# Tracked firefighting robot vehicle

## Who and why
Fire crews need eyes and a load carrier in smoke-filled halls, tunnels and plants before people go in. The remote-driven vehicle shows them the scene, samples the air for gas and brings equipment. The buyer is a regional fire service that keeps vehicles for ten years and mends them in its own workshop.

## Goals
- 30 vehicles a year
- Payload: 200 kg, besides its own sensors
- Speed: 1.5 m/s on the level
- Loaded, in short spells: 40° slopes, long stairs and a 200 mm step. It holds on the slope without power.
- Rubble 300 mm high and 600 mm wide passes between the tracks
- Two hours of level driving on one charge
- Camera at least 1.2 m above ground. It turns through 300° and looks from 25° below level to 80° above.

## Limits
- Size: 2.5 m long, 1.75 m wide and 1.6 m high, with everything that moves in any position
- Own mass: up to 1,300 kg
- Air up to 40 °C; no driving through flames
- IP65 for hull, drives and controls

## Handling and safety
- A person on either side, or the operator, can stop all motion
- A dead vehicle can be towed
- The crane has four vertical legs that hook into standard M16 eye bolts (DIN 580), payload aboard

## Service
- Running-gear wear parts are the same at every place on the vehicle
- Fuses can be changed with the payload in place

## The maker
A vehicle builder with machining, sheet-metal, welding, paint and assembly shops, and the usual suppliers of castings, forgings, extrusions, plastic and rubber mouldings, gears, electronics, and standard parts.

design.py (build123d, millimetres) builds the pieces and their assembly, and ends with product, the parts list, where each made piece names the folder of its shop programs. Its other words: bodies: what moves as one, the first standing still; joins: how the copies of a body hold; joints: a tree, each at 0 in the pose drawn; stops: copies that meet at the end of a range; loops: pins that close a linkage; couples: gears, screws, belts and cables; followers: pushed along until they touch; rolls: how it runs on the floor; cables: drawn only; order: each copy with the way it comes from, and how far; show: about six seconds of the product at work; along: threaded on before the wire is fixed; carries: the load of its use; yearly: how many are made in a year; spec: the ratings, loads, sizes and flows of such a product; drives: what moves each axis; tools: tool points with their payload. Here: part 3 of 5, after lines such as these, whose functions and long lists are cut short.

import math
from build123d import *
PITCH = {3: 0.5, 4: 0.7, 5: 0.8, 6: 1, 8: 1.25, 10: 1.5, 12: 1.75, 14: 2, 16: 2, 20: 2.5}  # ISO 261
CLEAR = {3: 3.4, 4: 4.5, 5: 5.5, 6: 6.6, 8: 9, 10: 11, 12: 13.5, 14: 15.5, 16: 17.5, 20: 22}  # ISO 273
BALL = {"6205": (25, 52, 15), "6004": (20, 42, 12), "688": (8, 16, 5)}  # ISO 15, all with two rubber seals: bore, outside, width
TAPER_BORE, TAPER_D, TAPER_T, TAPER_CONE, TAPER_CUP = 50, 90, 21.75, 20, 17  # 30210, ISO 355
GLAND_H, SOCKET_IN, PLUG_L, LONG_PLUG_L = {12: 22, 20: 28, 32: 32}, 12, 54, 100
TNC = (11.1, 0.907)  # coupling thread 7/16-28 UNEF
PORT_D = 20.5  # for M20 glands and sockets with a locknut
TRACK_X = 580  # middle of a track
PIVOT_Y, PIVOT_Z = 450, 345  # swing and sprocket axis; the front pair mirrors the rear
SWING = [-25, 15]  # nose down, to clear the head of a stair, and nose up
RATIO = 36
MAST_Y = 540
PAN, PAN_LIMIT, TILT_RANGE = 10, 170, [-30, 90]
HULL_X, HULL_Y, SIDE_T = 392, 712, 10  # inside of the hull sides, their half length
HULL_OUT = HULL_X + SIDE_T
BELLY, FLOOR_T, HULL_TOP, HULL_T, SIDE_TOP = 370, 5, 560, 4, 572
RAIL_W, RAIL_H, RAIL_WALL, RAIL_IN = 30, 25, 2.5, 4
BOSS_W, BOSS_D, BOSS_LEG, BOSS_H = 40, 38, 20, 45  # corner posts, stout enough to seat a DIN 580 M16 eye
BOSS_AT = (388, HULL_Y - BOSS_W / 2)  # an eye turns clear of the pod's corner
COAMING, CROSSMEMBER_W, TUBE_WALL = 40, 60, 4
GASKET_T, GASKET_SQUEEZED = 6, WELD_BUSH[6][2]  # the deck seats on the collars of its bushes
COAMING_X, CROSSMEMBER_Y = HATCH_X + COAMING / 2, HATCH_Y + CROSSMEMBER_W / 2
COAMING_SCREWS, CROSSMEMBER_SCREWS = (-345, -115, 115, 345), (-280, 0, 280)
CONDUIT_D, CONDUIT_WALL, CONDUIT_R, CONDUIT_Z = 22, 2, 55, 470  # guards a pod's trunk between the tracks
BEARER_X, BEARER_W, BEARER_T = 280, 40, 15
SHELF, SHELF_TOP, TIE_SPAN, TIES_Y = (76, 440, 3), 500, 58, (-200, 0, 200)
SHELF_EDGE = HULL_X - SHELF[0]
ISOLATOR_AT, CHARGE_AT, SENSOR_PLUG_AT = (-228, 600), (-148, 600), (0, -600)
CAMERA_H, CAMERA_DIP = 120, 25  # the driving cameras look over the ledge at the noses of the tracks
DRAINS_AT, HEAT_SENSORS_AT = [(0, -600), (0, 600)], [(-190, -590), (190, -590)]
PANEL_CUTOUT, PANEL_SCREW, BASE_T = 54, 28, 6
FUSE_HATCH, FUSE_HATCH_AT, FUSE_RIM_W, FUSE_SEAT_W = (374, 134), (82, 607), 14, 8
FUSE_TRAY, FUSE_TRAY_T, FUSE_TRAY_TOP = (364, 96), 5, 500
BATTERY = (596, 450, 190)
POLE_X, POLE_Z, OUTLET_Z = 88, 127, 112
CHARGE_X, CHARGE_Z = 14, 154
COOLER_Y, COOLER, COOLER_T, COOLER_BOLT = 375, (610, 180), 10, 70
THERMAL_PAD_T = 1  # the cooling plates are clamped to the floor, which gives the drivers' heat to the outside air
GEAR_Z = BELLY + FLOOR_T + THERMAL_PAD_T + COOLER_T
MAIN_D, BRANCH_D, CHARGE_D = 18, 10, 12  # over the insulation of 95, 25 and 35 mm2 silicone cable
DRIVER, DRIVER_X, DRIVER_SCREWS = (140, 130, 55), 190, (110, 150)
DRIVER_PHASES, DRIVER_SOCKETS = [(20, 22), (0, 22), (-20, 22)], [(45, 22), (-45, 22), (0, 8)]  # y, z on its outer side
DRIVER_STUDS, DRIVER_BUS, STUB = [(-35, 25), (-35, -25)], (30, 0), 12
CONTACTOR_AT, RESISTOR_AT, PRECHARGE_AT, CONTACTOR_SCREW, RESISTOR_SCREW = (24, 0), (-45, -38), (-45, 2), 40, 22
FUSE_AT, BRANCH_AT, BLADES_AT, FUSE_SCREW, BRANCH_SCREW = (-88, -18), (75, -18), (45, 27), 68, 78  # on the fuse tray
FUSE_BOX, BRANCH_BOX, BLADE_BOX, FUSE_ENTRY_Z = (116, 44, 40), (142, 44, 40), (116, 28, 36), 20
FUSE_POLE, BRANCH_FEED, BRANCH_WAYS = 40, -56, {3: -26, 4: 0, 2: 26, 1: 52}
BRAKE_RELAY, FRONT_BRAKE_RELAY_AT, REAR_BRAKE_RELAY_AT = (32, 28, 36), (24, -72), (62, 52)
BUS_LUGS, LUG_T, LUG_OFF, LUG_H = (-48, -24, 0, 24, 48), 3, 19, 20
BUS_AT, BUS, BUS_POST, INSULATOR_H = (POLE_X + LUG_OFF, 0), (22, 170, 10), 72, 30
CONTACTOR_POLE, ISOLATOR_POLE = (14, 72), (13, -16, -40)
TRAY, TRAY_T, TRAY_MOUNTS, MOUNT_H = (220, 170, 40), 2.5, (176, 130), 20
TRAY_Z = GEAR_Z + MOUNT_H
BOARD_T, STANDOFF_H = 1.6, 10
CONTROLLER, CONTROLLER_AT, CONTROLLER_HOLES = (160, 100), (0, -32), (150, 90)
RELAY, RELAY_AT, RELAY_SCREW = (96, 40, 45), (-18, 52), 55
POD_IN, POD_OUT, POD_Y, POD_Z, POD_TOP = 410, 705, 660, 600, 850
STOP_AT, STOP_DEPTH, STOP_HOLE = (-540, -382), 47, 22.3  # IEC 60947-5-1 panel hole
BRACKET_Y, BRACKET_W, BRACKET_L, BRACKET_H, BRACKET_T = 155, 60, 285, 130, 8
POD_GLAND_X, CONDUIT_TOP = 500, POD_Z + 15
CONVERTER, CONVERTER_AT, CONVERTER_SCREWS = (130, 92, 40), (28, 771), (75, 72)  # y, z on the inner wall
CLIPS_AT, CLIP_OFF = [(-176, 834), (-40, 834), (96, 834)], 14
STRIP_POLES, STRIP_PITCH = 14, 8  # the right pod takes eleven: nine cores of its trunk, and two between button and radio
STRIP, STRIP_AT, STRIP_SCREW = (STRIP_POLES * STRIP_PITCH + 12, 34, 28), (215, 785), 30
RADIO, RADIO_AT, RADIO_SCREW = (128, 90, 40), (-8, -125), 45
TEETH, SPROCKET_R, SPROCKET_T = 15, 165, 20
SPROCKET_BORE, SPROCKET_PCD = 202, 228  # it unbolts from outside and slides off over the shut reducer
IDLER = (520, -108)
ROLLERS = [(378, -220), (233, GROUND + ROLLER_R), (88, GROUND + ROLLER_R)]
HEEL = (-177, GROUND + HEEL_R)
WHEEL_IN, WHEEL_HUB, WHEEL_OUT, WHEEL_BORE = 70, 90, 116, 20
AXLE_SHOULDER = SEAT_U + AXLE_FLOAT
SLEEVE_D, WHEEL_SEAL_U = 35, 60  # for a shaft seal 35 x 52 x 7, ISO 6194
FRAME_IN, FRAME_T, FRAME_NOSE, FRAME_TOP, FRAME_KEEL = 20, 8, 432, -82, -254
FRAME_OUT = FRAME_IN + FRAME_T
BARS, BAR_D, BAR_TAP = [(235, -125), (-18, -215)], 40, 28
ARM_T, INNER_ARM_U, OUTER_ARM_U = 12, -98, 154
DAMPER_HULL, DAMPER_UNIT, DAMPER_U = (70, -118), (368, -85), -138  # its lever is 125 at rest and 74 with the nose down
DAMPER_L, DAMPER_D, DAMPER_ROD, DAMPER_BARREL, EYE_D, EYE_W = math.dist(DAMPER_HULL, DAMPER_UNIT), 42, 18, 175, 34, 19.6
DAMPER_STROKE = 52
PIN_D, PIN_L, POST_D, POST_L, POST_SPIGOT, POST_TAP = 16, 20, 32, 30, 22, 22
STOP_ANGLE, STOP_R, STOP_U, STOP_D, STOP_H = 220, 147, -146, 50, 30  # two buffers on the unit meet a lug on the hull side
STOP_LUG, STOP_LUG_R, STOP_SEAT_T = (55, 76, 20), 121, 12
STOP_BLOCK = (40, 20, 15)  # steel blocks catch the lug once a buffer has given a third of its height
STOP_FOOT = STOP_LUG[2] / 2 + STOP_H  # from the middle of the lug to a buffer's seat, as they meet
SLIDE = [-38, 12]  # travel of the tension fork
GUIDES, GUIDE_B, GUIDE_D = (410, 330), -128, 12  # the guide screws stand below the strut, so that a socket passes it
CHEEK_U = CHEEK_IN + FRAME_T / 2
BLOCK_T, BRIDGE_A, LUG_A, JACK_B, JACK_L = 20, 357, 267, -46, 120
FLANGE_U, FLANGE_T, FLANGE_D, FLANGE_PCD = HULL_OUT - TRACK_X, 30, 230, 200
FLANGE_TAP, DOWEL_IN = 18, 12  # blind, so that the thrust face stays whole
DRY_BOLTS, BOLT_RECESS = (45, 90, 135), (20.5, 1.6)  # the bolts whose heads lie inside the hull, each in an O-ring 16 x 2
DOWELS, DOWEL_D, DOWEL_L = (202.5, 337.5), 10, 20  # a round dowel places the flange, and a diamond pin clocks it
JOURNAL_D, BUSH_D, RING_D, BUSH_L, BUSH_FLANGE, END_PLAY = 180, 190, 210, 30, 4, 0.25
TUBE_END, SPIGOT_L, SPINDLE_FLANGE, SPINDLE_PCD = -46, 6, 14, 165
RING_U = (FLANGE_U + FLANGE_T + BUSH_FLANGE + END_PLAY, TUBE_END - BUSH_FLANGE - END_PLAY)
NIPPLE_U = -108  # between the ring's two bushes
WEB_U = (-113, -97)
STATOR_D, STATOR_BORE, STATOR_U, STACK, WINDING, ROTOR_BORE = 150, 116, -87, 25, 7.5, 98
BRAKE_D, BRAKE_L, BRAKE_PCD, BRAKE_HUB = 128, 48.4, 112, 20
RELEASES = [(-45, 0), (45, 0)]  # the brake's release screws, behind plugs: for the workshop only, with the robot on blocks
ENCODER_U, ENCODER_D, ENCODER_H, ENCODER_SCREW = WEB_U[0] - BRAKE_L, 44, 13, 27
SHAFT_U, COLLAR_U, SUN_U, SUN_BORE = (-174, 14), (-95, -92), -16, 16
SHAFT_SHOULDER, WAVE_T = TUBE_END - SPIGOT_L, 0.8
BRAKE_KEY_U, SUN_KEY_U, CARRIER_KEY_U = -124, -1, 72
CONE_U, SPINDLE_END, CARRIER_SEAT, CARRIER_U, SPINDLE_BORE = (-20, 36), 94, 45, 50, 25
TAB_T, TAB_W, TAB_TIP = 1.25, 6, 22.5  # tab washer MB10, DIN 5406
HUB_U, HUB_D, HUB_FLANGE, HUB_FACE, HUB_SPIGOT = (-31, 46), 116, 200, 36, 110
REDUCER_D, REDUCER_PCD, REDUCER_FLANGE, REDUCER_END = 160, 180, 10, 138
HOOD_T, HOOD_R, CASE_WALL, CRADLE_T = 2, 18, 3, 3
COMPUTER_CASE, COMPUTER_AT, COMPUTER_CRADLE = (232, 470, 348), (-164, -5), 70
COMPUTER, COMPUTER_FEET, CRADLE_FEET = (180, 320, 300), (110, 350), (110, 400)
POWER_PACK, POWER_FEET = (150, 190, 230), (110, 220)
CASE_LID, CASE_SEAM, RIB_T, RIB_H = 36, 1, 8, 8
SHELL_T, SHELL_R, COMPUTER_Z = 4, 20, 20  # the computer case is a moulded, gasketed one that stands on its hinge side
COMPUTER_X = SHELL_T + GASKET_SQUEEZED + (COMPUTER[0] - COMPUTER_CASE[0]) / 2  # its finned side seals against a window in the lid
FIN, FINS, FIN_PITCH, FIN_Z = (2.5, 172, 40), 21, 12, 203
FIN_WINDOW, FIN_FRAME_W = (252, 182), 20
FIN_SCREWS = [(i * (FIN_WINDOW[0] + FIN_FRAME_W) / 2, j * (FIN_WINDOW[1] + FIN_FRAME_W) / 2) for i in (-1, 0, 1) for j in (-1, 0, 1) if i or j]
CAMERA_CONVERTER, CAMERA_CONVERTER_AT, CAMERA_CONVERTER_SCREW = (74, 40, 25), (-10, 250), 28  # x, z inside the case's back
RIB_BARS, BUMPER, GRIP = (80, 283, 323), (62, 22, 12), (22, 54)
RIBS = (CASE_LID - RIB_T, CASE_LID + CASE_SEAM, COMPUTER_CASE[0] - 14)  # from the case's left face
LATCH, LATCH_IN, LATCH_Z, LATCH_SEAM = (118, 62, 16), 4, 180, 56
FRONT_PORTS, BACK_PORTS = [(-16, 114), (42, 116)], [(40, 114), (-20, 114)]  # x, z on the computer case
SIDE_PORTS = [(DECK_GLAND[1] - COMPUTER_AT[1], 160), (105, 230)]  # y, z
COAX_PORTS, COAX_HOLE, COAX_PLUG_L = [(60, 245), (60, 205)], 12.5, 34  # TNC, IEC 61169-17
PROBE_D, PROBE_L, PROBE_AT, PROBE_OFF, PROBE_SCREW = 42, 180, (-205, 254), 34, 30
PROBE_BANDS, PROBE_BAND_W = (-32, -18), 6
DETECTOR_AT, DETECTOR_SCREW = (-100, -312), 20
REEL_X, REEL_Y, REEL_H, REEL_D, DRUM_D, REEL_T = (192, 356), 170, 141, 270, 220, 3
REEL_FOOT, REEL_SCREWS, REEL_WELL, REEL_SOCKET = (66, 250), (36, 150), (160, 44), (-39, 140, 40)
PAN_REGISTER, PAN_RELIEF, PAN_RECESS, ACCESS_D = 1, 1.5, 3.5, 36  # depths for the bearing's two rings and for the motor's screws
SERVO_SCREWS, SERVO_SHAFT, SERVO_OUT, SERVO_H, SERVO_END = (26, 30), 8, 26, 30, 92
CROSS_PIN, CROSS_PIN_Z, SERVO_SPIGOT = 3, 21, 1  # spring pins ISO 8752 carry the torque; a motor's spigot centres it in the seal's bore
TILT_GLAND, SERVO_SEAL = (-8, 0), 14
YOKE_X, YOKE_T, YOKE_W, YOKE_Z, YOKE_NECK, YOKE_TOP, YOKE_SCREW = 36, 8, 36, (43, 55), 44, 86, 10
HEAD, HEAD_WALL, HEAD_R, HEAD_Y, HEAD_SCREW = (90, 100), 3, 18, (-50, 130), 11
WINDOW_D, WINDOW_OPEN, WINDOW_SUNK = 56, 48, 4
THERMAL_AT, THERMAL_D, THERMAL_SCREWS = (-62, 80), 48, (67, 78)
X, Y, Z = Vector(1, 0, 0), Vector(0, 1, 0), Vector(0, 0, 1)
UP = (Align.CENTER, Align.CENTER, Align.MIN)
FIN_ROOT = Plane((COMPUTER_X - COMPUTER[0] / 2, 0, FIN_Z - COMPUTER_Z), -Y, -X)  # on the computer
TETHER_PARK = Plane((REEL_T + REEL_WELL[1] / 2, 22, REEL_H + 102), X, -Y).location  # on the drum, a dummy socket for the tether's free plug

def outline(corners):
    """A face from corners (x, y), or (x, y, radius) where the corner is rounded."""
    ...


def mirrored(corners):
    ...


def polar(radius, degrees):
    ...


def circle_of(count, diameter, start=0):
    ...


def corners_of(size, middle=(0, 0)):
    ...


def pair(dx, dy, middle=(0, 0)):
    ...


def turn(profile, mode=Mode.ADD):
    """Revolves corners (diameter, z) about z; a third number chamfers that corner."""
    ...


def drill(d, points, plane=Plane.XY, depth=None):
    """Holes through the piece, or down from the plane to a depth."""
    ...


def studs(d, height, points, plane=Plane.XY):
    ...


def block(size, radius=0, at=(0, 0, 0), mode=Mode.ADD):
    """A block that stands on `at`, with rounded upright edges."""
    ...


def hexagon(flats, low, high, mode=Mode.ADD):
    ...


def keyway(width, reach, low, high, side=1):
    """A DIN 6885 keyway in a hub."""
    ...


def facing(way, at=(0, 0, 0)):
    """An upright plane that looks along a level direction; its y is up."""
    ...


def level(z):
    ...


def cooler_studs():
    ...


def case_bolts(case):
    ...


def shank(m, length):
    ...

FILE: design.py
def make_reducer_case():
    flange, floor = HUB_FACE + REDUCER_FLANGE, REDUCER_END - 10
    with BuildPart() as case:
        turn([(HUB_SPIGOT, HUB_FACE, 1), (HUB_FLANGE, HUB_FACE), (HUB_FLANGE, flange, 1), (REDUCER_D, flange), (REDUCER_D, REDUCER_END, 6), (0, REDUCER_END),
              (0, floor), (138, floor), (138, CARRIER_U + 6), (HUB_SPIGOT, CARRIER_U + 6)])
        drill(CLEAR[8], circle_of(8, REDUCER_PCD))
        drill(17, pair(58, 0), level(REDUCER_END), 2)  # its sunk oil plugs
    return case.part


def make_reducer_carrier():
    with BuildPart() as carrier:
        turn([(CARRIER_SEAT, CARRIER_U, 1), (66, CARRIER_U), (66, CARRIER_U + 6.1), (137.8, CARRIER_U + 6.1), (137.8, CARRIER_U + 14), (66, CARRIER_U + 14),
              (66, SPINDLE_END - 6), (128, SPINDLE_END - 6), (128, SPINDLE_END + 2), (CARRIER_SEAT, SPINDLE_END + 2)])
        studs(56, REDUCER_END - SPINDLE_END - 12.1, circle_of(3, 80), level(SPINDLE_END + 2))
        for side in (-1, 1):
            keyway(14, CARRIER_SEAT / 2 + 3.8, CARRIER_U, SPINDLE_END, side)
    return carrier.part


def make_reducer_sun():
    floor, tip = SHAFT_U[1] + 2, REDUCER_END - 10.2
    with BuildPart() as sun:
        turn([(SUN_BORE, SUN_U, 0.5), (SPINDLE_BORE - 1, SUN_U), (SPINDLE_BORE - 1, floor + 6), (18, floor + 10), (18, tip, 1), (0, tip), (0, floor), (SUN_BORE, floor)])
        keyway(5, SUN_BORE / 2 + 2.3, SUN_U, floor)
    return sun.part


def damper_eye(z):
    with Locations(Plane.YZ * Pos(0, z)):
        Cylinder(EYE_D / 2, EYE_W)
    drill(PIN_D + 0.04, [(0, z)], Plane.YZ)


def make_damper_barrel():
    with BuildPart() as barrel:
        turn([(0, 10), (18, 10), (18, 24), (DAMPER_D, 24, 4), (DAMPER_D, DAMPER_BARREL, 3),
              (DAMPER_ROD + 0.1, DAMPER_BARREL), (DAMPER_ROD + 0.1, 40), (0, 40)])
        damper_eye(0)
    return barrel.part


def make_damper_rod():
    with BuildPart() as rod:
        studs(DAMPER_ROD, DAMPER_L - 50 - DAMPER_STROKE, [(0, 0)], level(40 + DAMPER_STROKE))
        damper_eye(DAMPER_L)
    return rod.part


# ---------------------------------------------------------------- bought electrics


def base(size, m, screws):
    block((*size, BASE_T), 4)
    drill(CLEAR[m], screws)


def make_battery():
    front = facing(Y, (0, BATTERY[1] / 2, POLE_Z))
    with BuildPart() as battery:
        Box(*BATTERY, align=UP)
        fillet(battery.edges().filter_by(Axis.X), 6)
        studs(26, STUB, pair(POLE_X, 0), front)
        studs(16, STUB, pair(CHARGE_X, 0, (-CHARGE_AT[0], CHARGE_Z - POLE_Z)), front)
        studs(8, STUB, [(-x, CHARGE_Z - POLE_Z) for x, _ in (CHARGE_AT, ISOLATOR_AT)], front)
        drill(10, corners_of((440, 340)), level(BATTERY[2]), 18)  # for lifting eyes
        studs(20, STUB, [(0, 0)], facing(-Y, (0, -BATTERY[1] / 2, OUTLET_Z)))
    return battery.part


def make_driver():
    side = facing(X, (DRIVER[0] / 2, 0, 0))
    with BuildPart() as driver:
        base((DRIVER[0], DRIVER_SCREWS[1] + 16), 6, corners_of(DRIVER_SCREWS))
        block(DRIVER, 8)
        studs(14, STUB, DRIVER_PHASES, side)
        studs(10, STUB, DRIVER_SOCKETS, side)
        studs(16, STUB, [*DRIVER_STUDS, DRIVER_BUS], level(DRIVER[2]))
    return driver.part


def fuse_box(size, screw):
    """A holder whose cover lifts off upward; its leads enter below the cover."""
    base((2 * screw + 14, size[1]), 5, pair(screw, 0))
    block(size, 4)


def make_fuse():
    with BuildPart() as fuse:
        fuse_box(FUSE_BOX, FUSE_SCREW)
        studs(MAIN_D + 4, FUSE_BOX[1] / 2 + STUB, pair(FUSE_POLE, 0), facing(-Y, Z * FUSE_ENTRY_Z))
    return fuse.part


def make_branch_fuses():
    side = facing(-Y, Z * FUSE_ENTRY_Z)
    with BuildPart() as fuses:
        fuse_box(BRANCH_BOX, BRANCH_SCREW)
        studs(MAIN_D + 4, BRANCH_BOX[1] / 2 + STUB, [(BRANCH_FEED, 0)], side)
        studs(BRANCH_D + 4, BRANCH_BOX[1] / 2 + STUB, [(x, 0) for x in BRANCH_WAYS.values()], side)
    return fuses.part


def make_control_fuses():
    with BuildPart() as fuses:
        fuse_box(BLADE_BOX, FUSE_SCREW)
        studs(BRANCH_D + 4, BLADE_BOX[0] / 2 + 3, [(0, FUSE_ENTRY_Z)], facing(X))
    return fuses.part


def make_contactor():
    with BuildPart() as contactor:
        base((30, 2 * CONTACTOR_SCREW + 14), 5, pair(0, CONTACTOR_SCREW))
        studs(58, CONTACTOR_POLE[1] - STUB, [(0, 0)])
        studs(18, CONTACTOR_POLE[1], pair(CONTACTOR_POLE[0], 0))
    return contactor.part


def make_resistor():
    with BuildPart() as resistor:
        base((2 * RESISTOR_SCREW + 12, 28), 5, pair(RESISTOR_SCREW, 0))
        block((30, 28, 18), 2)
    return resistor.part


def make_precharge_relay():
    with BuildPart() as relay:
        base((2 * RESISTOR_SCREW + 12, 28), 5, pair(RESISTOR_SCREW, 0))
        block((32, 28, 32), 2)
    return relay.part


def make_brake_relay():
    with BuildPart() as relay:
        base((2 * RESISTOR_SCREW + 12, BRAKE_RELAY[1]), 4, pair(RESISTOR_SCREW, 0))
        block(BRAKE_RELAY, 2)
    return relay.part


def make_cable_lug(barrel):
    with BuildPart() as lug:
        block((LUG_OFF + 16, 16, LUG_T), 6, (LUG_OFF / 2, 0, 0))
        studs(barrel, LUG_H, [(LUG_OFF, 0)])
        drill(CLEAR[8], [(0, 0)])
    return lug.part


def make_thermal_pad():
    with BuildPart() as pad:
        block((*COOLER, THERMAL_PAD_T), 8)
        drill(12, corners_of((2 * BEARER_X, 2 * COOLER_BOLT)))
    return pad.part


def make_safety_relay():
    with BuildPart() as relay:
        base((2 * RELAY_SCREW + 12, RELAY[1]), 4, pair(RELAY_SCREW, 0))
        block(RELAY, 2)
    return relay.part


def panel_base():
    base((2 * PANEL_SCREW + 14, 2 * PANEL_SCREW + 14), 4, pair(PANEL_SCREW, PANEL_SCREW))

def make_isolator():
    x, y, z = ISOLATOR_POLE
    with BuildPart() as isolator:
        panel_base()
        studs(PANEL_CUTOUT - 2, 36, [(0, 0)], level(-16))
        block((46, 20, 34), 3, (0, 0, -50))
        block((12, 50, 16), 4, (0, 0, 20))
        studs(16, -y, pair(x, 0), facing(-Y, (0, 0, z)))
    return isolator.part


def make_charge_socket():
    with BuildPart() as socket:
        panel_base()
        turn([(0, -40), (PANEL_CUTOUT - 2, -40, 3), (PANEL_CUTOUT - 2, 18), (58, 18), (58, 30, 3), (0, 30)])
    return socket.part


def make_driving_camera():
    with BuildPart() as camera:
        panel_base()
        block((42, 42, CAMERA_H + 22), 6)
        studs(34, 36, [(0, 0)], Plane(Z * CAMERA_H, X, Y.rotate(Axis.X, -CAMERA_DIP)))
    return camera.part


def make_button_fitting(high):
    """A breather or a sensor with an M12 thread."""
    with BuildPart() as fitting:
        turn([*shank(12, 10), (15, 0), (15, high, 1.5), (0, high)])
        hexagon(17, 0, 4)
    return fitting.part


def make_panel_socket():
    with BuildPart() as socket:
        turn([*shank(20, SOCKET_IN), (22, 0), (22, 14, 0.6), (0, 14)])
        hexagon(27, 0, 4)
    return socket.part


def make_plug(length, d=30):
    with BuildPart() as plug:
        turn([(22, 5), (d, 5, 1), (d, 22, 1), (d - 4, 22), (d - 4, length - 14), (d - 10, length), (0, length), (0, 14), (22, 14)])
    return plug.part


def make_coaxial_socket():
    with BuildPart() as socket:
        turn([*shank(12, SOCKET_IN), (TNC[0], 0), (TNC[0], 14, 0.5), (0, 14)])
        hexagon(16, 0, 3)
    return socket.part


def make_coaxial_plug():
    with BuildPart() as plug:
        turn([(TNC[0], 6), (15, 6, 0.5), (15, 20, 1), (8, 20), (8, COAX_PLUG_L), (0, COAX_PLUG_L), (0, 14), (TNC[0], 14)])
    return plug.part


def make_socket_cap():
    with BuildPart() as cap:
        turn([(22, 5), (30, 5, 1), (30, 20, 3), (0, 20), (0, 14), (22, 14)])
    return cap.part


def make_stop_button():
    with BuildPart() as button:
        turn([(0, -22), (20, -22), (20, -14), (22, -14), (22, 0), (29.5, 0), (29.5, 11, 2), (19, 11), (19, 20), (30, 20), (30, 39, 4), (0, 39)])
    return button.part


def make_stop_contacts():
    with BuildPart() as contacts:
        block((30, 38, STOP_DEPTH - 14), 2, (0, 0, -STOP_DEPTH))
        drill(20, [(0, 0)], level(-14), 8)
    return contacts.part


def tapped_box(size, m, screws, radius=4):
    block(size, radius)
    drill(m, screws, level(9), 9)


def make_converter():
    with BuildPart() as converter:
        tapped_box(CONVERTER, 5, corners_of(CONVERTER_SCREWS))
        with Locations(level(CONVERTER[2])), GridLocations(12, 0, 9, 1):
            Box(7, CONVERTER[1], 16, mode=Mode.SUBTRACT)
    return converter.part


def make_terminal_block():
    with BuildPart() as strip:
        tapped_box(STRIP, 5, pair(STRIP_SCREW, 0), 2)
        drill(5, [(STRIP_PITCH * (k - (STRIP_POLES - 1) / 2), y) for k in range(STRIP_POLES) for y in (-9, 9)], level(STRIP[2]), 5)
    return strip.part


def make_cable_saddle():
    with BuildPart() as saddle:
        tapped_box((14, 14, CLIP_OFF + 6), 5, [(0, 0)], 2)
        drill(7, [(0, CLIP_OFF)], Plane.YZ)
    return saddle.part


def make_radio():
    with BuildPart() as radio:
        tapped_box(RADIO, 5, pair(RADIO_SCREW, 0), 12)
        fillet(radio.edges().group_by(Axis.Z)[-1], 6)
        studs(12, RADIO[0] / 2 + 46, [(0, 27)], facing(-X))
        studs(22, RADIO[2] + 5, [(-34, -20)])
        studs(7, RADIO[2] + 20, [(-34, -20)])
    return radio.part


def footed_box(size, feet, x=0):
    block((size[0], feet[1] + 22, BASE_T), 4, (x, 0, 0))
    drill(CLEAR[8], corners_of(feet))
    block(size, 8, (x, 0, 0))


def make_video_computer():
    """Its fins stand in the outside air: with 0.33 m2 of them it runs about 17 K above it, 57 C on a 40 C day."""
    with BuildPart() as computer:
        footed_box(COMPUTER, COMPUTER_FEET, COMPUTER_X)
        with Locations(FIN_ROOT), GridLocations(FIN_PITCH, 0, FINS, 1):
            Box(*FIN, align=UP)
        studs(8, GASKET_SQUEEZED, FIN_SCREWS, FIN_ROOT)
        drill(4, FIN_SCREWS, FIN_ROOT.offset(GASKET_SQUEEZED), 12)
    return computer.part


def make_camera_converter():
    with BuildPart() as converter:
        tapped_box(CAMERA_CONVERTER, 5, pair(CAMERA_CONVERTER_SCREW, 0))
    return converter.part


def make_power_pack():
    with BuildPart() as pack:
        footed_box(POWER_PACK, POWER_FEET)
    return pack.part


def case_slice(left, right, grow=0, low=0, mode=Mode.ADD):
    """A slice of the computer case between two distances from its left face."""
    w, d, h = COMPUTER_CASE
    section = outline(mirrored([(d / 2 + grow, low, SHELL_R + grow if grow <= 0 else 0), (d / 2 + grow, h + grow, SHELL_R + grow)]))
    extrude(Plane.YZ.offset(left - w / 2) * section, right - left, mode=mode)


def case_inserts(way):
    """Bosses behind a side of the case, with closed M6 inserts for the cradle's screws."""
    face = facing(way, way * COMPUTER_CASE[0] / 2)
    studs(16, 14, case_bolts(COMPUTER_CASE), face.offset(-14))
    drill(6, case_bolts(COMPUTER_CASE), face, 11)


def make_case_body():
    w, d, h = COMPUTER_CASE
    rim, guard = RIBS[1] + RIB_T - w / 2, (LATCH[1] + RIB_T) / 2 + 1
    with BuildPart() as body:
        case_slice(RIBS[1], w)
        for rib in RIBS[1:]:
            case_slice(rib, rib + RIB_T, RIB_H, COMPUTER_CRADLE - 5)
            block((RIB_T, d - 2 * SHELL_R, CRADLE_T + 1), at=(rib + (RIB_T - w) / 2, 0, -CRADLE_T - 1))
        for s in (-1, 1):
            y = s * (d + RIB_H) / 2
            bars = [(RIBS[2] - RIBS[1] - RIB_T, z, RIB_T) for z in RIB_BARS] + [(80, LATCH_Z + k * guard, RIB_T) for k in (-1, 1)]
            for length, z, high in bars + [(22, RIB_BARS[1], RIB_BARS[2] - RIB_BARS[1])]:
                block((length, RIB_H, high), at=(rim + length / 2, y, z - RIB_T / 2))
            studs(*GRIP, [(s * (d / 2 + 2), sum(RIB_BARS[1:]) / 2)], Plane.YZ.offset(RIBS[2] - w / 2 - GRIP[1]))
            block(BUMPER, 9, (50, s * 190, h))
        case_slice(RIBS[1], w - SHELL_T, -SHELL_T, SHELL_T, Mode.SUBTRACT)
        case_inserts(X)
        studs(24, COMPUTER_Z, corners_of(COMPUTER_FEET))
        drill(8, corners_of(COMPUTER_FEET), level(COMPUTER_Z), COMPUTER_Z - SHELL_T)
        drill(PORT_D, FRONT_PORTS, Plane.XZ.offset(d / 2), SHELL_T)
        for hole, ports in ((PORT_D, BACK_PORTS), (COAX_HOLE, COAX_PORTS), (CLEAR[5], pair(CAMERA_CONVERTER_SCREW, 0, CAMERA_CONVERTER_AT))):
            drill(hole, ports, Plane.XZ.offset(SHELL_T - d / 2), SHELL_T)
        for hole, ports in ((PORT_D, SIDE_PORTS), (CLEAR[5], pair(0, PROBE_SCREW, PROBE_AT))):
            drill(hole, ports, Plane.YZ.offset(w / 2), SHELL_T)
    return body.part


def make_case_lid():
    """Its hinge lies underneath and has no joint: the case is opened only out of its cradle"""
    with BuildPart() as lid:
        case_slice(0, CASE_LID)
        chamfer(lid.faces().sort_by(Axis.X)[0].edges(), 3)
        case_slice(RIBS[0], CASE_LID, RIB_H, COMPUTER_CRADLE - 5)
        case_slice(LATCH_IN, RIBS[0], RIB_H / 2, RIB_BARS[2])
        case_slice(SHELL_T, CASE_LID, -SHELL_T, SHELL_T, Mode.SUBTRACT)
        case_inserts(-X)
        outside = facing(-X, (-COMPUTER_CASE[0] / 2, 0, FIN_Z))
        with BuildSketch(outside):
            RectangleRounded(*FIN_WINDOW, 4)
        extrude(amount=-SHELL_T, mode=Mode.SUBTRACT)
        drill(CLEAR[4], FIN_SCREWS, outside, SHELL_T)
    return lid.part


def make_case_gasket():
    with BuildPart() as gasket:
        case_slice(CASE_LID - 0.3, RIBS[1])
        case_slice(0, RIBS[1], -SHELL_T, SHELL_T, Mode.SUBTRACT)
    return gasket.part


def make_case_latch():
    """Its x runs from the case's left face; the groove holds the ribs of lid and body together."""
    w, h, t = LATCH
    with BuildPart() as latch:
        block((w - 12, h, t), 9, (LATCH_IN + (w - 12) / 2, 0, 0))
        block((2 * RIB_T + CASE_SEAM, h, RIB_H + 0.5), at=(CASE_LID + CASE_SEAM / 2, 0, 0), mode=Mode.SUBTRACT)
        drill(10, pair(0, 22, (w - 34, 0)), level(t), 5)
        block((CASE_SEAM, h, 1.5), at=(LATCH_SEAM, 0, t - 1.5), mode=Mode.SUBTRACT)  # between hook and lever
    return latch.part


def make_latch_button():
    with BuildPart() as button:
        block((12, 42, LATCH[2] - 2), 3, (LATCH_IN + LATCH[0] - 6, 0, 2))
    return button.part


def make_reel_frame():
    """Drawn from the drum's inner face, as the drum is. Slip ring and drag brake lie in its boss."""
    axis = Plane.YZ.offset(-2 * BASE_T)
    with BuildPart() as frame:
        block((*REEL_FOOT, BASE_T), 6, (REEL_SOCKET[0], 38, 0))
        extrude(axis * outline(mirrored([(64, 0), (34, REEL_H + 38, 28)])), BASE_T)
        block((40, 16, REEL_H), at=(-2 * BASE_T - 20, 0, 0))
        studs(64, 46, [(0, REEL_H)], axis.offset(-46))
        block((44, 44, REEL_SOCKET[2]), 6, (*REEL_SOCKET[:2], 0))
        studs(44, 2 * BASE_T - 0.2, [(0, REEL_H)], axis)
        studs(30, REEL_X[1] - REEL_X[0] + 2 * BASE_T + 1, [(0, REEL_H)], axis)
        studs(44, BASE_T, [(0, REEL_H)], Plane.YZ.offset(REEL_X[1] - REEL_X[0] + 0.2))
        drill(CLEAR[6], corners_of(REEL_SCREWS, (REEL_SOCKET[0], 0)))
        drill(20, [REEL_SOCKET[:2]], level(REEL_SOCKET[2]), SOCKET_IN + 2)
    return frame.part


def make_reel_drum():
    width, axis, park = REEL_X[1] - REEL_X[0], [(0, REEL_H)], Plane(TETHER_PARK)
    with BuildPart() as drum:
        studs(REEL_WELL[0], width, axis, Plane.YZ)
        studs(DRUM_D, width - REEL_T - REEL_WELL[1], axis, Plane.YZ.offset(REEL_T + REEL_WELL[1]))
        for x in (0, width - REEL_T):
            studs(REEL_D, REEL_T, axis, Plane.YZ.offset(x))
        studs(24, 26, [(60, REEL_H - 80)], Plane.YZ.offset(width))  # the crank's knob
        block((30, 16, 46), 3, spot(TETHER_PARK) + (0, 8, -30))
        drill(20, [(0, 0)], park, SOCKET_IN + 1)
        drill(30.2, axis, Plane.YZ)
    return drum.part


def make_gas_probe():
    """Its z points away from the wall that carries it."""
    half, r = PROBE_L / 2, PROBE_D / 2
    with BuildPart() as probe:
        bands = [(r - deep, y + k * PROBE_BAND_W / 2) for y in PROBE_BANDS for deep, k in ((0, -1), (2, -1), (2, 1), (0, 1))]
        body = outline([(0, -half), (r, -half, 14), *bands, (r, half, 14), (0, half)])
        revolve(Pos(0, 0, PROBE_OFF) * body, Axis((0, 0, PROBE_OFF), Y))
        studs(11, PROBE_OFF, pair(0, PROBE_SCREW))
        drill(5, pair(0, PROBE_SCREW), level(9), 9)
    return probe.part


def make_gas_detector():
    with BuildPart() as detector:
        tapped_box((66, 44, 26), 5, pair(DETECTOR_SCREW, 0), 6)
        block((88, 54, 14), 8, (0, 0, 26))
        chamfer(detector.edges().group_by(Axis.Z)[-1], 3)
        block((48, 3, 12), at=(0, -22, 8), mode=Mode.SUBTRACT)  # its display
    return detector.part


def make_aerial():
    with BuildPart() as aerial:
        turn([*shank(12, 12), (18, 0), (18, 10), (9, 18), (7, 42, 2), (0, 42)])
    return aerial.part


def make_positioning_aerial():
    with BuildPart() as puck:
        turn([*shank(12, 12), (38, 0), (38, 14, 5), (0, 14)])
    return puck.part


def make_servo():
    with BuildPart() as servo:
        block((40, 59, SERVO_H - 1), 3, (0, 11, -SERVO_H))
        studs(6.5, 1, corners_of(SERVO_SCREWS), level(-1))
        studs(SERVO_SEAL - 0.02, 1 + SERVO_SPIGOT, [(0, 0)], level(-1))
        studs(SERVO_H - 3, SERVO_END - 40, [(0, -SERVO_H / 2)], facing(Y, (0, 40, 0)))
        drill(4, corners_of(SERVO_SCREWS), depth=9)
        drill(SERVO_SHAFT + 0.04, [(0, 0)], level(SERVO_SPIGOT), 20.1 + SERVO_SPIGOT)
    return servo.part


def make_servo_shaft():
    with BuildPart() as shaft:
        turn([(0, -20), (SERVO_SHAFT - 0.03, -20), (SERVO_SHAFT - 0.03, SERVO_OUT, 0.4), (0, SERVO_OUT)])
        drill(CROSS_PIN, [(0, CROSS_PIN_Z)], facing(Y))
    return shaft.part


def make_access_plug():
    d = ACCESS_D + 0.08
    with BuildPart() as plug:
        turn([(ACCESS_D - 3, -5), (d, -5, 0.6), (d, 0), (ACCESS_D + 3, 0), (ACCESS_D + 3, 1.2), (0, 1.2), (0, 0), (ACCESS_D - 3, 0)])
    return plug.part


def make_window():
    with BuildPart() as window:
        Cylinder(WINDOW_D / 2, 3, align=UP)
    return window.part


def make_zoom_camera():
    with BuildPart() as camera:
        block((52, 110, 78), 4, (0, 30, 0))
        studs(46, HEAD_Y[1] - WINDOW_SUNK - 6, [(0, HEAD[1] / 2 - HEAD_WALL)], facing(Y))
        drill(5, pair(0, HEAD_SCREW), level(9), 9)
    return camera.part


def make_thermal_camera():
    """Drawn about the tilt axis."""
    neck = Plane.YZ.offset(-YOKE_NECK / 2)
    with BuildPart() as camera:
        studs(THERMAL_D, 80, [THERMAL_AT], level(-55))
        fillet(camera.edges().filter_by(GeomType.CIRCLE), 5)
        block((24, 22, 30), at=(-YOKE_NECK / 2 - 12, sum(THERMAL_SCREWS) / 2 + 0.5, -15))
        drill(4, [(z, 0) for z in THERMAL_SCREWS], neck, 9)
        drill(28, [THERMAL_AT], level(-52), 3)
    return camera.part


# ---------------------------------------------------------------- where the copies go, in the order of assembly

PLACES, BODIES, JOINS, ORDER = {}, {"hull": []}, [], []
JOINTS, STOPS, LOOPS, COUPLES, FOLLOWERS, DRIVES = [], [], [], [], [], []
OVER, ABOUT, ON_EDGE = Rot(0, 180, 0), Rot(0, 0, 180), Rot(90, 0, 0)
BOTH = (Location(), ABOUT)
PANNED = dict.fromkeys(("turret", "head"), Pos(0, MAST_Y) * Rot(0, 0, PAN) * Pos(0, -MAST_Y))
UNITS = {1: (-1, -1), 2: (1, -1), 3: (-1, 1), 4: (1, 1)}  # side, end


def pose(way, at):
    return facing(way, at).location


def spots(place, points, z=0):
    return [place * Pos(x, y, z) for x, y in points]


def spot(place, x=0, y=0, z=0):
    return (place * Pos(x, y, z)).position


def stance(body):
    return PANNED.get(body, Location())


def listed(vector):
    return [round(c, 3) + 0 for c in vector]


class Bench:
    """A sub-assembly. It numbers the copies that are put on it and notes their places, bodies, joins and ways in."""

    def __init__(self, name, body="hull", frame=Location()):
        self.name, self.body, self.frame, self.steps = name, body, frame, []

    def copy(self, piece, place, body):
        PLACES.setdefault(piece, []).append(stance(body or self.body) * self.frame * place)
        name = f"{piece}-{len(PLACES[piece])}"
        BODIES.setdefault(body or self.body, []).append(name)
        return name

    def step(self, names, way):
        frame = stance(self.body) * self.frame
        moves = [spot(frame, *move) - frame.position for move in (way if isinstance(way, list) else [way])]
        if moves[1:]:
            self.steps.append({"put": names, "path": [listed(move) for move in moves]})
        else:
            self.steps.append({"put": names, "from": listed(moves[0].normalized()), "travel": round(moves[0].length)})

    def join(self, names, joins):
        for kind, others in joins.items():
            JOINS.extend([name, other, kind] for name in names for other in others)

    def put(self, piece, *places, way=None, travel=80, body=None, **joins):
        """Copies come in down their own z, unless a way is given."""
        names = [self.copy(piece, place, body) for place in places]
        self.step(names, way or spot(places[0], z=travel) - places[0].position)
        self.join(names, joins)
        return names

    def unit(self, place, parts, way=None, travel=80):
        """The parts of one bought unit, each as (piece, body, what it is pressed to)."""
        names = [self.copy(piece, place, body) for piece, body, _ in parts]
        self.step(names, way or spot(place, z=travel) - place.position)
        for name, (_, _, seat) in zip(names, parts):
            self.join([name], {"press": seat})
        return names

    def tie(self, piece, places, around):
        names = [self.copy(piece, place, None) for place in places]
        self.steps.append({"put": names, "in_place": "tied"})
        self.join(names, {"tie": [around]})

    def mount(self, other, way):
        ORDER.append({"group": other.name, "steps": other.steps})
        self.step([f"@{other.name}"], way)


def joint(name, on, moves, at, axis, kind="hinge", **more):
    JOINTS.append({"name": name, "type": kind, "on": on, "moves": moves, "at": listed(at), "axis": listed(axis), **more})


def unit_point(n, a=0, b=0, u=0):
    side, end = UNITS[n]
    return Vector(side * (TRACK_X + u), end * (PIVOT_Y + a), PIVOT_Z + b)


def axial(n, at=(0, 0), u=0):
    return pose(X * UNITS[n][0], unit_point(n, *at, u))


def ray(n, angle):
    """A direction in a unit's plane, from its nose upward."""
    return unit_point(n, *polar(1, angle)) - unit_point(n)


def radial(n, angle, aside=0):
    """Its x runs along a ray from the pivot, or beside one, and its z outward."""
    return Plane(unit_point(n, *polar(aside, angle + 90)), ray(n, angle), X * UNITS[n][0]).location


SHELVES = [half * Pos(SHELF_EDGE, 0, SHELF_TOP) for half in BOTH]  # power on the right, signals on the left
FUSE_FLOOR = Pos(*FUSE_HATCH_AT, FUSE_TRAY_TOP)


def weld_hull(hull):
    floor = hull.put("Hull floor", Pos(0, 0, BELLY))
    hull.put("Bearer", *spots(Pos(0, 0, BELLY + FLOOR_T), pair(BEARER_X, 0)), weld=floor)
    hull.put("Weld stud", *spots(Pos(0, 0, BELLY), cooler_studs()), way=Z * -60, weld=floor)
    sides = {s: hull.put("Hull side", pose(X * s, (s * HULL_X, 0, 0)), weld=floor) for s in (-1, 1)}
    walls = sides[-1] + sides[1]
    for s, place in zip((1, -1), SHELVES):
        hull.put("Cable shelf", place, way=X * s * -80, weld=sides[s])
    ends = [hull.put("End plate", half * Pos(0, 0, BELLY), way=spot(half, y=300), weld=floor + walls)[0] for half in BOTH]
    roof = Bench("hull top")
    top = roof.put("Hull top", Pos(0, 0, HULL_TOP - HULL_T))
    roof.put("Fuse tray", FUSE_FLOOR * Pos(0, 0, -FUSE_TRAY_T), way=Z * -80, weld=top)
    for piece in ("Fuse hatch seat", "Fuse hatch rim"):
        roof.put(piece, Pos(*FUSE_HATCH_AT, HULL_TOP), weld=top)
    hull.mount(roof, Z * 120)
    hull.join(top, {"weld": walls + ends})
    members = hull.put("Crossmember", *(pose(X, (0, e * CROSSMEMBER_Y, HULL_TOP + COAMING / 2)) for e in (-1, 1)), way=Z * 80, weld=top)
    coamings = hull.put("Coaming", *(pose(Y, (s * COAMING_X, 0, HULL_TOP + COAMING / 2)) for s in (-1, 1)), way=Z * 80, weld=top + members)
    for s, coaming, member in zip((-1, 1), coamings, members):
        hull.put("Deck bush", *(Pos(s * COAMING_X, y, HULL_TOP + COAMING) for y in COAMING_SCREWS), weld=[coaming])
        hull.put("Deck bush", *(Pos(x, s * CROSSMEMBER_Y, HULL_TOP + COAMING) for x in CROSSMEMBER_SCREWS), weld=[member])
    rail_z, conduits = SIDE_TOP + RAIL_H / 2, {}
    bosses = {s: hull.put("Lifting boss", *(Pos(s * BOSS_AT[0], e * BOSS_AT[1], SIDE_TOP) * BOTH[s < 0] for e in (-1, 1)), weld=sides[s]) for s in (-1, 1)}
    for e, *corners in zip((-1, 1), *bosses.values()):
        y = e * (HULL_Y - RAIL_W / 2 - RAIL_IN)
        post = hull.put("Ledge post", Pos(0, y, HULL_TOP), weld=top)
        ledge = hull.put("Ledge", pose(X, (0, y, rail_z)), way=Z * 80, weld=corners + post)
        hull.put("Ledge cap", Pos(0, y, SIDE_TOP + RAIL_H), weld=ledge)
    for s, half in ((-1, ABOUT), (1, Location())):
        rail = hull.put("Side rail", pose(Y, (s * (HULL_OUT - RAIL_W / 2), 0, rail_z)), way=Z * 80, weld=sides[s] + bosses[s])
        outside = pose(X * s, (s * HULL_OUT, 0, 0))
        hull.put("Pod stay", outside, weld=sides[s] + rail)
        hull.put("Pod bracket", *spots(half * Pos(HULL_OUT, 0, POD_Z), pair(0, BRACKET_Y)), way=X * s * 320, weld=sides[s] + rail)
        conduits[s] = hull.put("Conduit", half, way=X * s * 320, weld=sides[s])
        hull.put("Hull damper post", *spots(outside, pair(PIVOT_Y + DAMPER_HULL[0], 0, (0, PIVOT_Z + DAMPER_HULL[1]))), weld=sides[s])
    for n, (s, _) in UNITS.items():
        hull.put("Stop lug", radial(n, STOP_ANGLE) * ON_EDGE, way=X * s * 80, weld=sides[s])
    for s, conduit in conduits.items():
        hull.put("Conduit bush", pose(X * -s, (s * HULL_X, 0, CONDUIT_Z)), way=[X * s * -160, Z * 300], press=conduit)
        hull.put("Conduit bush", Pos(s * POD_GLAND_X, 0, CONDUIT_TOP), press=conduit)
    boss_top = Pos(0, 0, SIDE_TOP + BOSS_H)
    hull.put("Eye bolt", *(p * Rot(0, 0, 90) for p in spots(boss_top, corners_of((2 * BOSS_AT[0], 2 * BOSS_AT[1])))))
    hull.put("Drain plug", *spots(Pos(0, 0, BELLY) * OVER, DRAINS_AT))


def build_motor(n):
    bench, rotor, axis = Bench(f"motor {n}"), f"rotor {n}", axial(n)
    out, width = X * UNITS[n][0], BALL["6004"][2]
    tube = bench.put("Pivot tube", axis)
    dowel, diamond = spots(axis, [polar(FLANGE_PCD / 2, a) for a in DOWELS], FLANGE_U + DOWEL_IN - DOWEL_L)
    bench.put("Dowel", dowel, way=out * -60, press=tube)
    bench.put("Diamond pin", diamond, way=out * -60, glue=tube)
    bench.put("Stator", axial(n, u=STATOR_U), glue=tube)

    def key_place(floor, u):
        return Pos(unit_point(n, 0, floor, u))

    armature = Bench(f"armature {n}", rotor)
    shaft = armature.put("Rotor shaft", axis)
    carrier = armature.put("Rotor carrier", axis, travel=140, press=shaft)
    armature.put("Rotor", axial(n, u=STATOR_U), travel=140, glue=carrier)
    rings = [("Motor bearing outer ring", "hull", []), ("Motor bearing inner ring", rotor, shaft)]
    armature.unit(axial(n, u=WEB_U[1] - width), rings, way=out * -100)
    armature.unit(axial(n, u=SHAFT_SHOULDER), rings, travel=100)
    armature.put("Sun key", key_place(SUN_BORE / 2 - 3, SUN_KEY_U), press=shaft)
    bench.mount(armature, out * 200)
    bench.put("Brake key", key_place(BALL["6004"][0] / 2 - 3.5, BRAKE_KEY_U), way=[Z * 20, out * -120], body=rotor, press=shaft)
    back = axial(n, u=WEB_U[0]) * OVER
    bench.unit(back, [("Brake", None, []), ("Brake disc", rotor, [])], travel=120)
    bench.put("Cap screw M6x60", *spots(back, circle_of(3, BRAKE_PCD, -90), BRAKE_L), travel=120)
    _, disc = bench.unit(back * Pos(0, 0, BRAKE_L), [("Encoder", None, []), ("Encoder hub", rotor, [])])
    bench.join([disc], {"glue": shaft})
    bench.put("Cap screw M3x8", *spots(back, pair(ENCODER_SCREW, 0), BRAKE_L + 2))
    bench.put("Flange O-ring", axial(n, u=FLANGE_U + 1.15) * OVER)
    bench.put("Bolt O-ring", *(axial(n, polar(FLANGE_PCD / 2, a), FLANGE_U + BOLT_RECESS[1] / 2) * OVER for a in DRY_BOLTS))
    return bench


def wheel_stations(n):
    """A unit's five axles, each as (place, wheel, its body, the body that carries it)."""
    rollers = [(at, "Load roller", f"roller {3 * n + k - 2}", f"unit {n}") for k, at in enumerate(ROLLERS)]
    return rollers + [(HEEL, "Heel wheel", f"heel {n}", f"unit {n}"), (IDLER, "Idler wheel", f"idler {n}", f"fork {n}")]


def fit_wheel(bench, end, wheel, name):
    disc = bench.put(wheel, end, travel=150, body=name)
    bench.put("Wheel nut", end * Pos(0, 0, WHEEL_HUB), travel=100, body=name)
    return disc


def fit_axle(bench, n, tube, at, wheel, name, on):
    """A live axle in its two bearings, with its inner wheel. Grease fills the space behind each seal.
    The sleeves sit in retaining compound, so the bearings stay sealed while a wheel is off."""
    hub, shaft = axial(n, at), Bench(f"{name} axle", name)
    axle = shaft.put("Axle", hub)
    rings = [("Wheel bearing outer ring", on, []), ("Wheel bearing inner ring", name, axle)]
    shaft.unit(hub * Pos(0, 0, AXLE_SHOULDER), rings)
    bench.mount(shaft, X * UNITS[n][0] * 300)
    bench.unit(hub * OVER * Pos(0, 0, AXLE_SHOULDER), rings, travel=150)
    for end in (hub * OVER, hub):
        bench.put("Wheel seal", end * Pos(0, 0, WHEEL_SEAL_U), travel=150, body=on, press=[tube])
        bench.put("Seal sleeve", end, travel=150, body=name, glue=axle)
    disc = fit_wheel(bench, hub * OVER, wheel, name)
    joint(name, on, name, hub.position, -X)
    COUPLES.append({"follows": name, "drive": f"drive {n}", "between": disc + [f"Sprocket-{n}"], "belt": f"Track-{n}"})


def build_frame(n):
    (side, end), unit, fork, screw, lock = UNITS[n], f"unit {n}", f"fork {n}", f"tension screw {n}", f"lock nut {n}"
    bench, out, nose = Bench(f"frame {n}", unit), X * side, Y * end

    def flat(u, at=(0, 0)):
        return pose(X * end, unit_point(n, *at, u))

    def along(a):
        return pose(nose, unit_point(n, a, JACK_B))

    def guided(u):
        return [axial(n, (a, GUIDE_B), u) * (OVER if u < 0 else Location()) for a in GUIDES]

    def nutted(work, k):
        plate = work.put("Frame plate", flat(k * (FRAME_IN + FRAME_T / 2)))
        work.put("Weld nut", *(p * OVER for p in guided(k * FRAME_IN)), weld=plate)
        return plate

    plates, second = nutted(bench, -1), Bench(f"outer frame plate {n}", unit)
    tubes = bench.put("Bearing tube", *(axial(n, at) for at in (*ROLLERS, HEEL)), travel=150, weld=plates)
    bars = bench.put("Cross bar", *(axial(n, at) for at in BARS), travel=200, weld=plates)
    plates = plates + nutted(second, 1)
    bench.mount(second, out * 200)
    bench.join(plates[1:], {"weld": tubes + bars})
    bench.put("Slide shoe", flat(0), way=Z * -60, weld=plates)
    bench.put("Tension lug", along(LUG_A), way=Z * 120, weld=plates)
    arm = bench.put("Inner arm", flat(INNER_ARM_U + ARM_T / 2), way=out * -60, weld=bars)
    ring = bench.put("Pivot ring", radial(n, 0), way=out * -100, weld=arm)
    for swing, k in zip(SWING, (1, -1)):
        angle = STOP_ANGLE - swing
        seat = bench.put("Stop seat", radial(n, angle, k * (STOP_FOOT + STOP_SEAT_T / 2)) * ON_EDGE, way=out * -100, weld=arm + ring)
        catch = radial(n, angle, k * (STOP_FOOT - STOP_BLOCK[1] / 2)) * Pos(STOP_LUG_R + STOP_BLOCK[0] / 2, 0, INNER_ARM_U) * OVER
        bench.put("Stop block", catch, weld=arm + seat)
    bench.put("Unit damper post", axial(n, DAMPER_UNIT, INNER_ARM_U) * OVER, weld=arm)
    bench.put("Pivot bush", axial(n, u=RING_U[0]) * OVER, press=ring)
    bench.put("Pivot bush", axial(n, u=RING_U[1]), travel=280, press=ring)
    bench.put("Pivot O-ring", axial(n, u=RING_U[0] - (BUSH_FLANGE + END_PLAY) / 2) * OVER)
    bench.put("Pivot O-ring", axial(n, u=RING_U[1] + (BUSH_FLANGE + END_PLAY) / 2), travel=280)
    bench.put("Grease nipple", Plane(unit_point(n, RING_D / 2, 0, NIPPLE_U), X, nose).location, way=[nose * 20, out * -100])
    for swing, k in zip(SWING, (1, -1)):
        foot, way = spot(radial(n, STOP_ANGLE - swing, k * STOP_FOOT), STOP_R, 0, STOP_U), ray(n, STOP_ANGLE - swing - k * 90)
        buffer = bench.put("Swing stop", Plane(foot, X, way).location, way=[way * 20, out * -100])
        STOPS.append({"joint": f"swing {n}", "at": swing, "between": buffer + [f"Stop lug-{n}"]})

    slider = Bench(f"tension fork {n}", fork)
    eye = slider.put("Idler tube", axial(n, IDLER))
    cheeks = [slider.put("Fork cheek", flat(k * CHEEK_U, IDLER), way=out * k * 60, weld=eye)[0] for k in (-1, 1)]
    bridge = slider.put("Fork bridge", along(BRIDGE_A), way=Z * 60, weld=cheeks)
    bench.mount(slider, nose * 240)
    shims = [axial(n, (sum(GUIDES) / 2, GUIDE_B)) * half * Pos(0, 0, FRAME_OUT) for half in (OVER, Location())]
    bench.put("Fork shim", *shims, way=ray(n, -25) * 280)
    for k in (-1, 1):  # they are slackened while the track is tensioned, and have no joints of their own
        guides = bench.put("Guide screw", *guided(k * (CHEEK_U + FRAME_T / 2)), way=[out * k * 36, Z * 260])
    jack = Bench(f"tensioner {n}", screw)
    bolt = jack.put("Bolt M20x120", along(BRIDGE_A - JACK_L) * OVER)
    jack.put("Nut M20", along(LUG_A) * OVER, way=nose * 140, body=lock)
    bench.mount(jack, [nose * (LUG_A - BRIDGE_A - 5), Z * 200])
    degrees = [360 * mm / PITCH[20] for mm in SLIDE]  # past the fork's travel the bolt screws right out
    joint(f"tension {n}", unit, fork, unit_point(n, *IDLER), nose, "slide", range=SLIDE, after={lock: degrees[1]})
    joint(screw, unit, screw, along(LUG_A).position, nose, "screw", pitch=PITCH[20], range=degrees, after={lock: degrees[1]})
    joint(lock, screw, lock, along(LUG_A).position, -nose, "screw", pitch=PITCH[20], range=[0, degrees[1]])
    FOLLOWERS.append({"joint": f"tension {n}", "between": bridge + bolt, "pushed": True})  # the track's pull brings it back
    STOPS.extend({"joint": f"tension {n}", "at": at, "between": [cheeks[1], guide]} for at, guide in zip(SLIDE, guides))

    for tube, station in zip(tubes + eye, wheel_stations(n)):
        fit_axle(bench, n, tube, *station)
    return bench

def build_unit(n):
    (side, end), unit, wheel, rotor = UNITS[n], f"unit {n}", f"sprocket {n}", f"rotor {n}"
    bench = build_motor(n)
    axis, out = axial(n), X * side
    bench.name = f"track unit {n}"
    bench.mount(build_frame(n), out * 260)

    stub = Bench(f"spindle {n}")
    spindle = stub.put("Spindle", axis)
    stub.put("Motor seal", axial(n, u=SHAFT_SHOULDER + BALL["6004"][2] + 1), way=out * -60, press=spindle)
    stub.put("Wave spring", axial(n, u=SHAFT_SHOULDER + BALL["6004"][2]), way=out * -60)
    stub.put("Spigot O-ring", axial(n, u=SHAFT_SHOULDER + 3.1) * OVER)
    bench.mount(stub, out * 260)
    bench.put("Cap screw M8x30", *spots(axis, circle_of(8, SPINDLE_PCD), TUBE_END + SPINDLE_FLANGE), travel=240)

    rim = Bench(f"hub {n}", wheel)
    inboard, outboard = axial(n, u=CONE_U[0] + TAPER_T) * OVER, axial(n, u=CONE_U[1] - TAPER_T)
    hub = rim.put("Sprocket hub", axis)
    rim.put("Taper cup", inboard, press=hub)
    rim.put("Taper cup", outboard, press=hub)
    rim.put("Taper cone", inboard, body="hull")
    rim.put("Hub seal", axial(n, u=HUB_U[0]), way=out * -60, press=hub)
    rim.put("Reducer O-ring", axial(n, u=HUB_FACE + 5))
    bench.mount(rim, out * 240)
    bench.put("Cone spacer", axis, travel=180)
    bench.put("Taper cone", outboard, travel=180)
    bench.put("Tab washer", axial(n, u=CONE_U[1]), travel=160)
    bench.put("Bearing nut", axial(n, u=CONE_U[1] + TAB_T), travel=160)
    for half in (Location(), OVER):
        seat = Pos(unit_point(n, u=CARRIER_KEY_U)) * half * Pos(0, 0, CARRIER_SEAT / 2 - 5.5)
        bench.put("Carrier key", seat, way=[spot(half, z=20), out * 140], press=spindle)
    case, _, sun = bench.unit(axis, [("Reducer case", wheel, []), ("Reducer carrier", None, []), ("Reducer sun", rotor, [])], travel=220)
    bench.put("Cap screw M8x25", *spots(axis, circle_of(8, REDUCER_PCD), HUB_FACE + REDUCER_FLANGE), travel=160, body=wheel)
    bench.put("Sprocket", axis, travel=200, body=wheel)
    bench.put("Cap screw M10x30", *spots(axis, circle_of(6, SPROCKET_PCD, 30), SPROCKET_T / 2), travel=200, body=wheel)
    # The track goes on and comes off with the fork drawn back and the five outer wheels off: only its inner horns are levered over the sprocket,
    # which takes 2205 of its 2232 mm. It is drawn going straight on
    bench.put("Track", pose(X * end, unit_point(n)), way=out * 340, body=unit)
    for at, disc, name, _ in wheel_stations(n):
        fit_wheel(bench, axial(n, at), disc, name)

    outrigger = Bench(f"outer arm {n}", unit)
    arm = outrigger.put("Outer arm", pose(X * end, unit_point(n, u=OUTER_ARM_U + ARM_T / 2)))
    outrigger.put("Trunnion bush", axial(n, u=OUTER_ARM_U + ARM_T), press=arm)
    bench.mount(outrigger, out * 60)
    bench.put("Bolt M16x35", *(axial(n, at, OUTER_ARM_U + ARM_T) for at in BARS), body=unit)

    joint(f"drive {n}", "hull", wheel, axis.position, -X)
    joint(rotor, "hull", rotor, axis.position, -X)
    COUPLES.append({"follows": rotor, "drive": f"drive {n}", "ratio": -RATIO, "between": [sun, case], "unit": True})
    DRIVES.append({"joint": f"drive {n}", "by": [f"Stator-{n}", f"Rotor-{n}"], "rated": 310, "peak": 700, "speed": 500, "brake": True})
    return bench


def hang_unit(hull, n):
    (side, end), unit, barrel, rod = UNITS[n], f"unit {n}", f"damper barrel {n}", f"damper rod {n}"
    out, nose, inside = X * side, Y * end, axial(n, u=FLANGE_U - SIDE_T) * OVER
    hull.mount(build_unit(n), out * 400)
    bolts = spots(inside, circle_of(8, FLANGE_PCD, 45))
    hull.put("Pivot bolt", *bolts[:3], way=[out * -140, nose * -120, Z * 260])
    hull.put("Pivot bolt", *bolts[3:])
    hull.put("Release plug", *spots(inside, RELEASES))

    foot, top = unit_point(n, *DAMPER_HULL, DAMPER_U), unit_point(n, *DAMPER_UNIT, DAMPER_U)
    pin, clear = axial(n, DAMPER_HULL, DAMPER_U + PIN_L / 2), [Z * -45, out * -200]
    strut = [("Damper barrel", barrel, []), ("Damper rod", rod, [])]
    damper = hull.unit(Plane(top, X, foot - top).location, strut, way=clear)
    hull.put("Damper pin", pin * OVER, travel=120)
    hull.put("Damper washer", pin, way=[out * 19, *clear])
    hull.put("Nut M12", pin * Pos(0, 0, 2.5), way=[out * 16, *clear])
    hull.put("Pivot screw", axial(n, DAMPER_UNIT, DAMPER_U + PIN_L / 2) * OVER, body=unit)
    # The strut's preload gives 250 N m, twice the moment of a unit that hangs free; on the ground the unit follows the ground
    joint(f"swing {n}", "hull", unit, unit_point(n), X * end, range=SWING, holds_by=damper)
    joint(f"damper eye {n}", "hull", rod, foot, X * end)
    joint(f"damper stroke {n}", rod, barrel, top, (top - foot).normalized(), "slide", range=[-DAMPER_STROKE, DAMPER_STROKE])
    LOOPS.append({"between": [barrel, unit], "at": listed(top), "axis": listed(X)})


FRONT_GEAR, REAR_GEAR, HULL_ROOF = Pos(0, COOLER_Y, GEAR_Z), Pos(0, -COOLER_Y, GEAR_Z), Pos(0, 0, HULL_TOP)
TRAY_FLOOR = Pos(0, -COOLER_Y, TRAY_Z + TRAY_T)
CONTROLLER_PLACE = TRAY_FLOOR * Pos(*CONTROLLER_AT, STANDOFF_H)
DRIVER_PLACES = {n: Pos(side * DRIVER_X, end * COOLER_Y, GEAR_Z) * BOTH[side < 0] for n, (side, end) in UNITS.items()}
LUG_PLACES = [FRONT_GEAR * Pos(BUS_AT[0], y, INSULATOR_H + BUS[2]) * ABOUT for y in BUS_LUGS]  # on the minus bar
BRAKE_RELAYS = {1: FRONT_GEAR * Pos(FRONT_BRAKE_RELAY_AT), -1: TRAY_FLOOR * Pos(REAR_BRAKE_RELAY_AT) * Rot(0, 0, 90)}  # by end
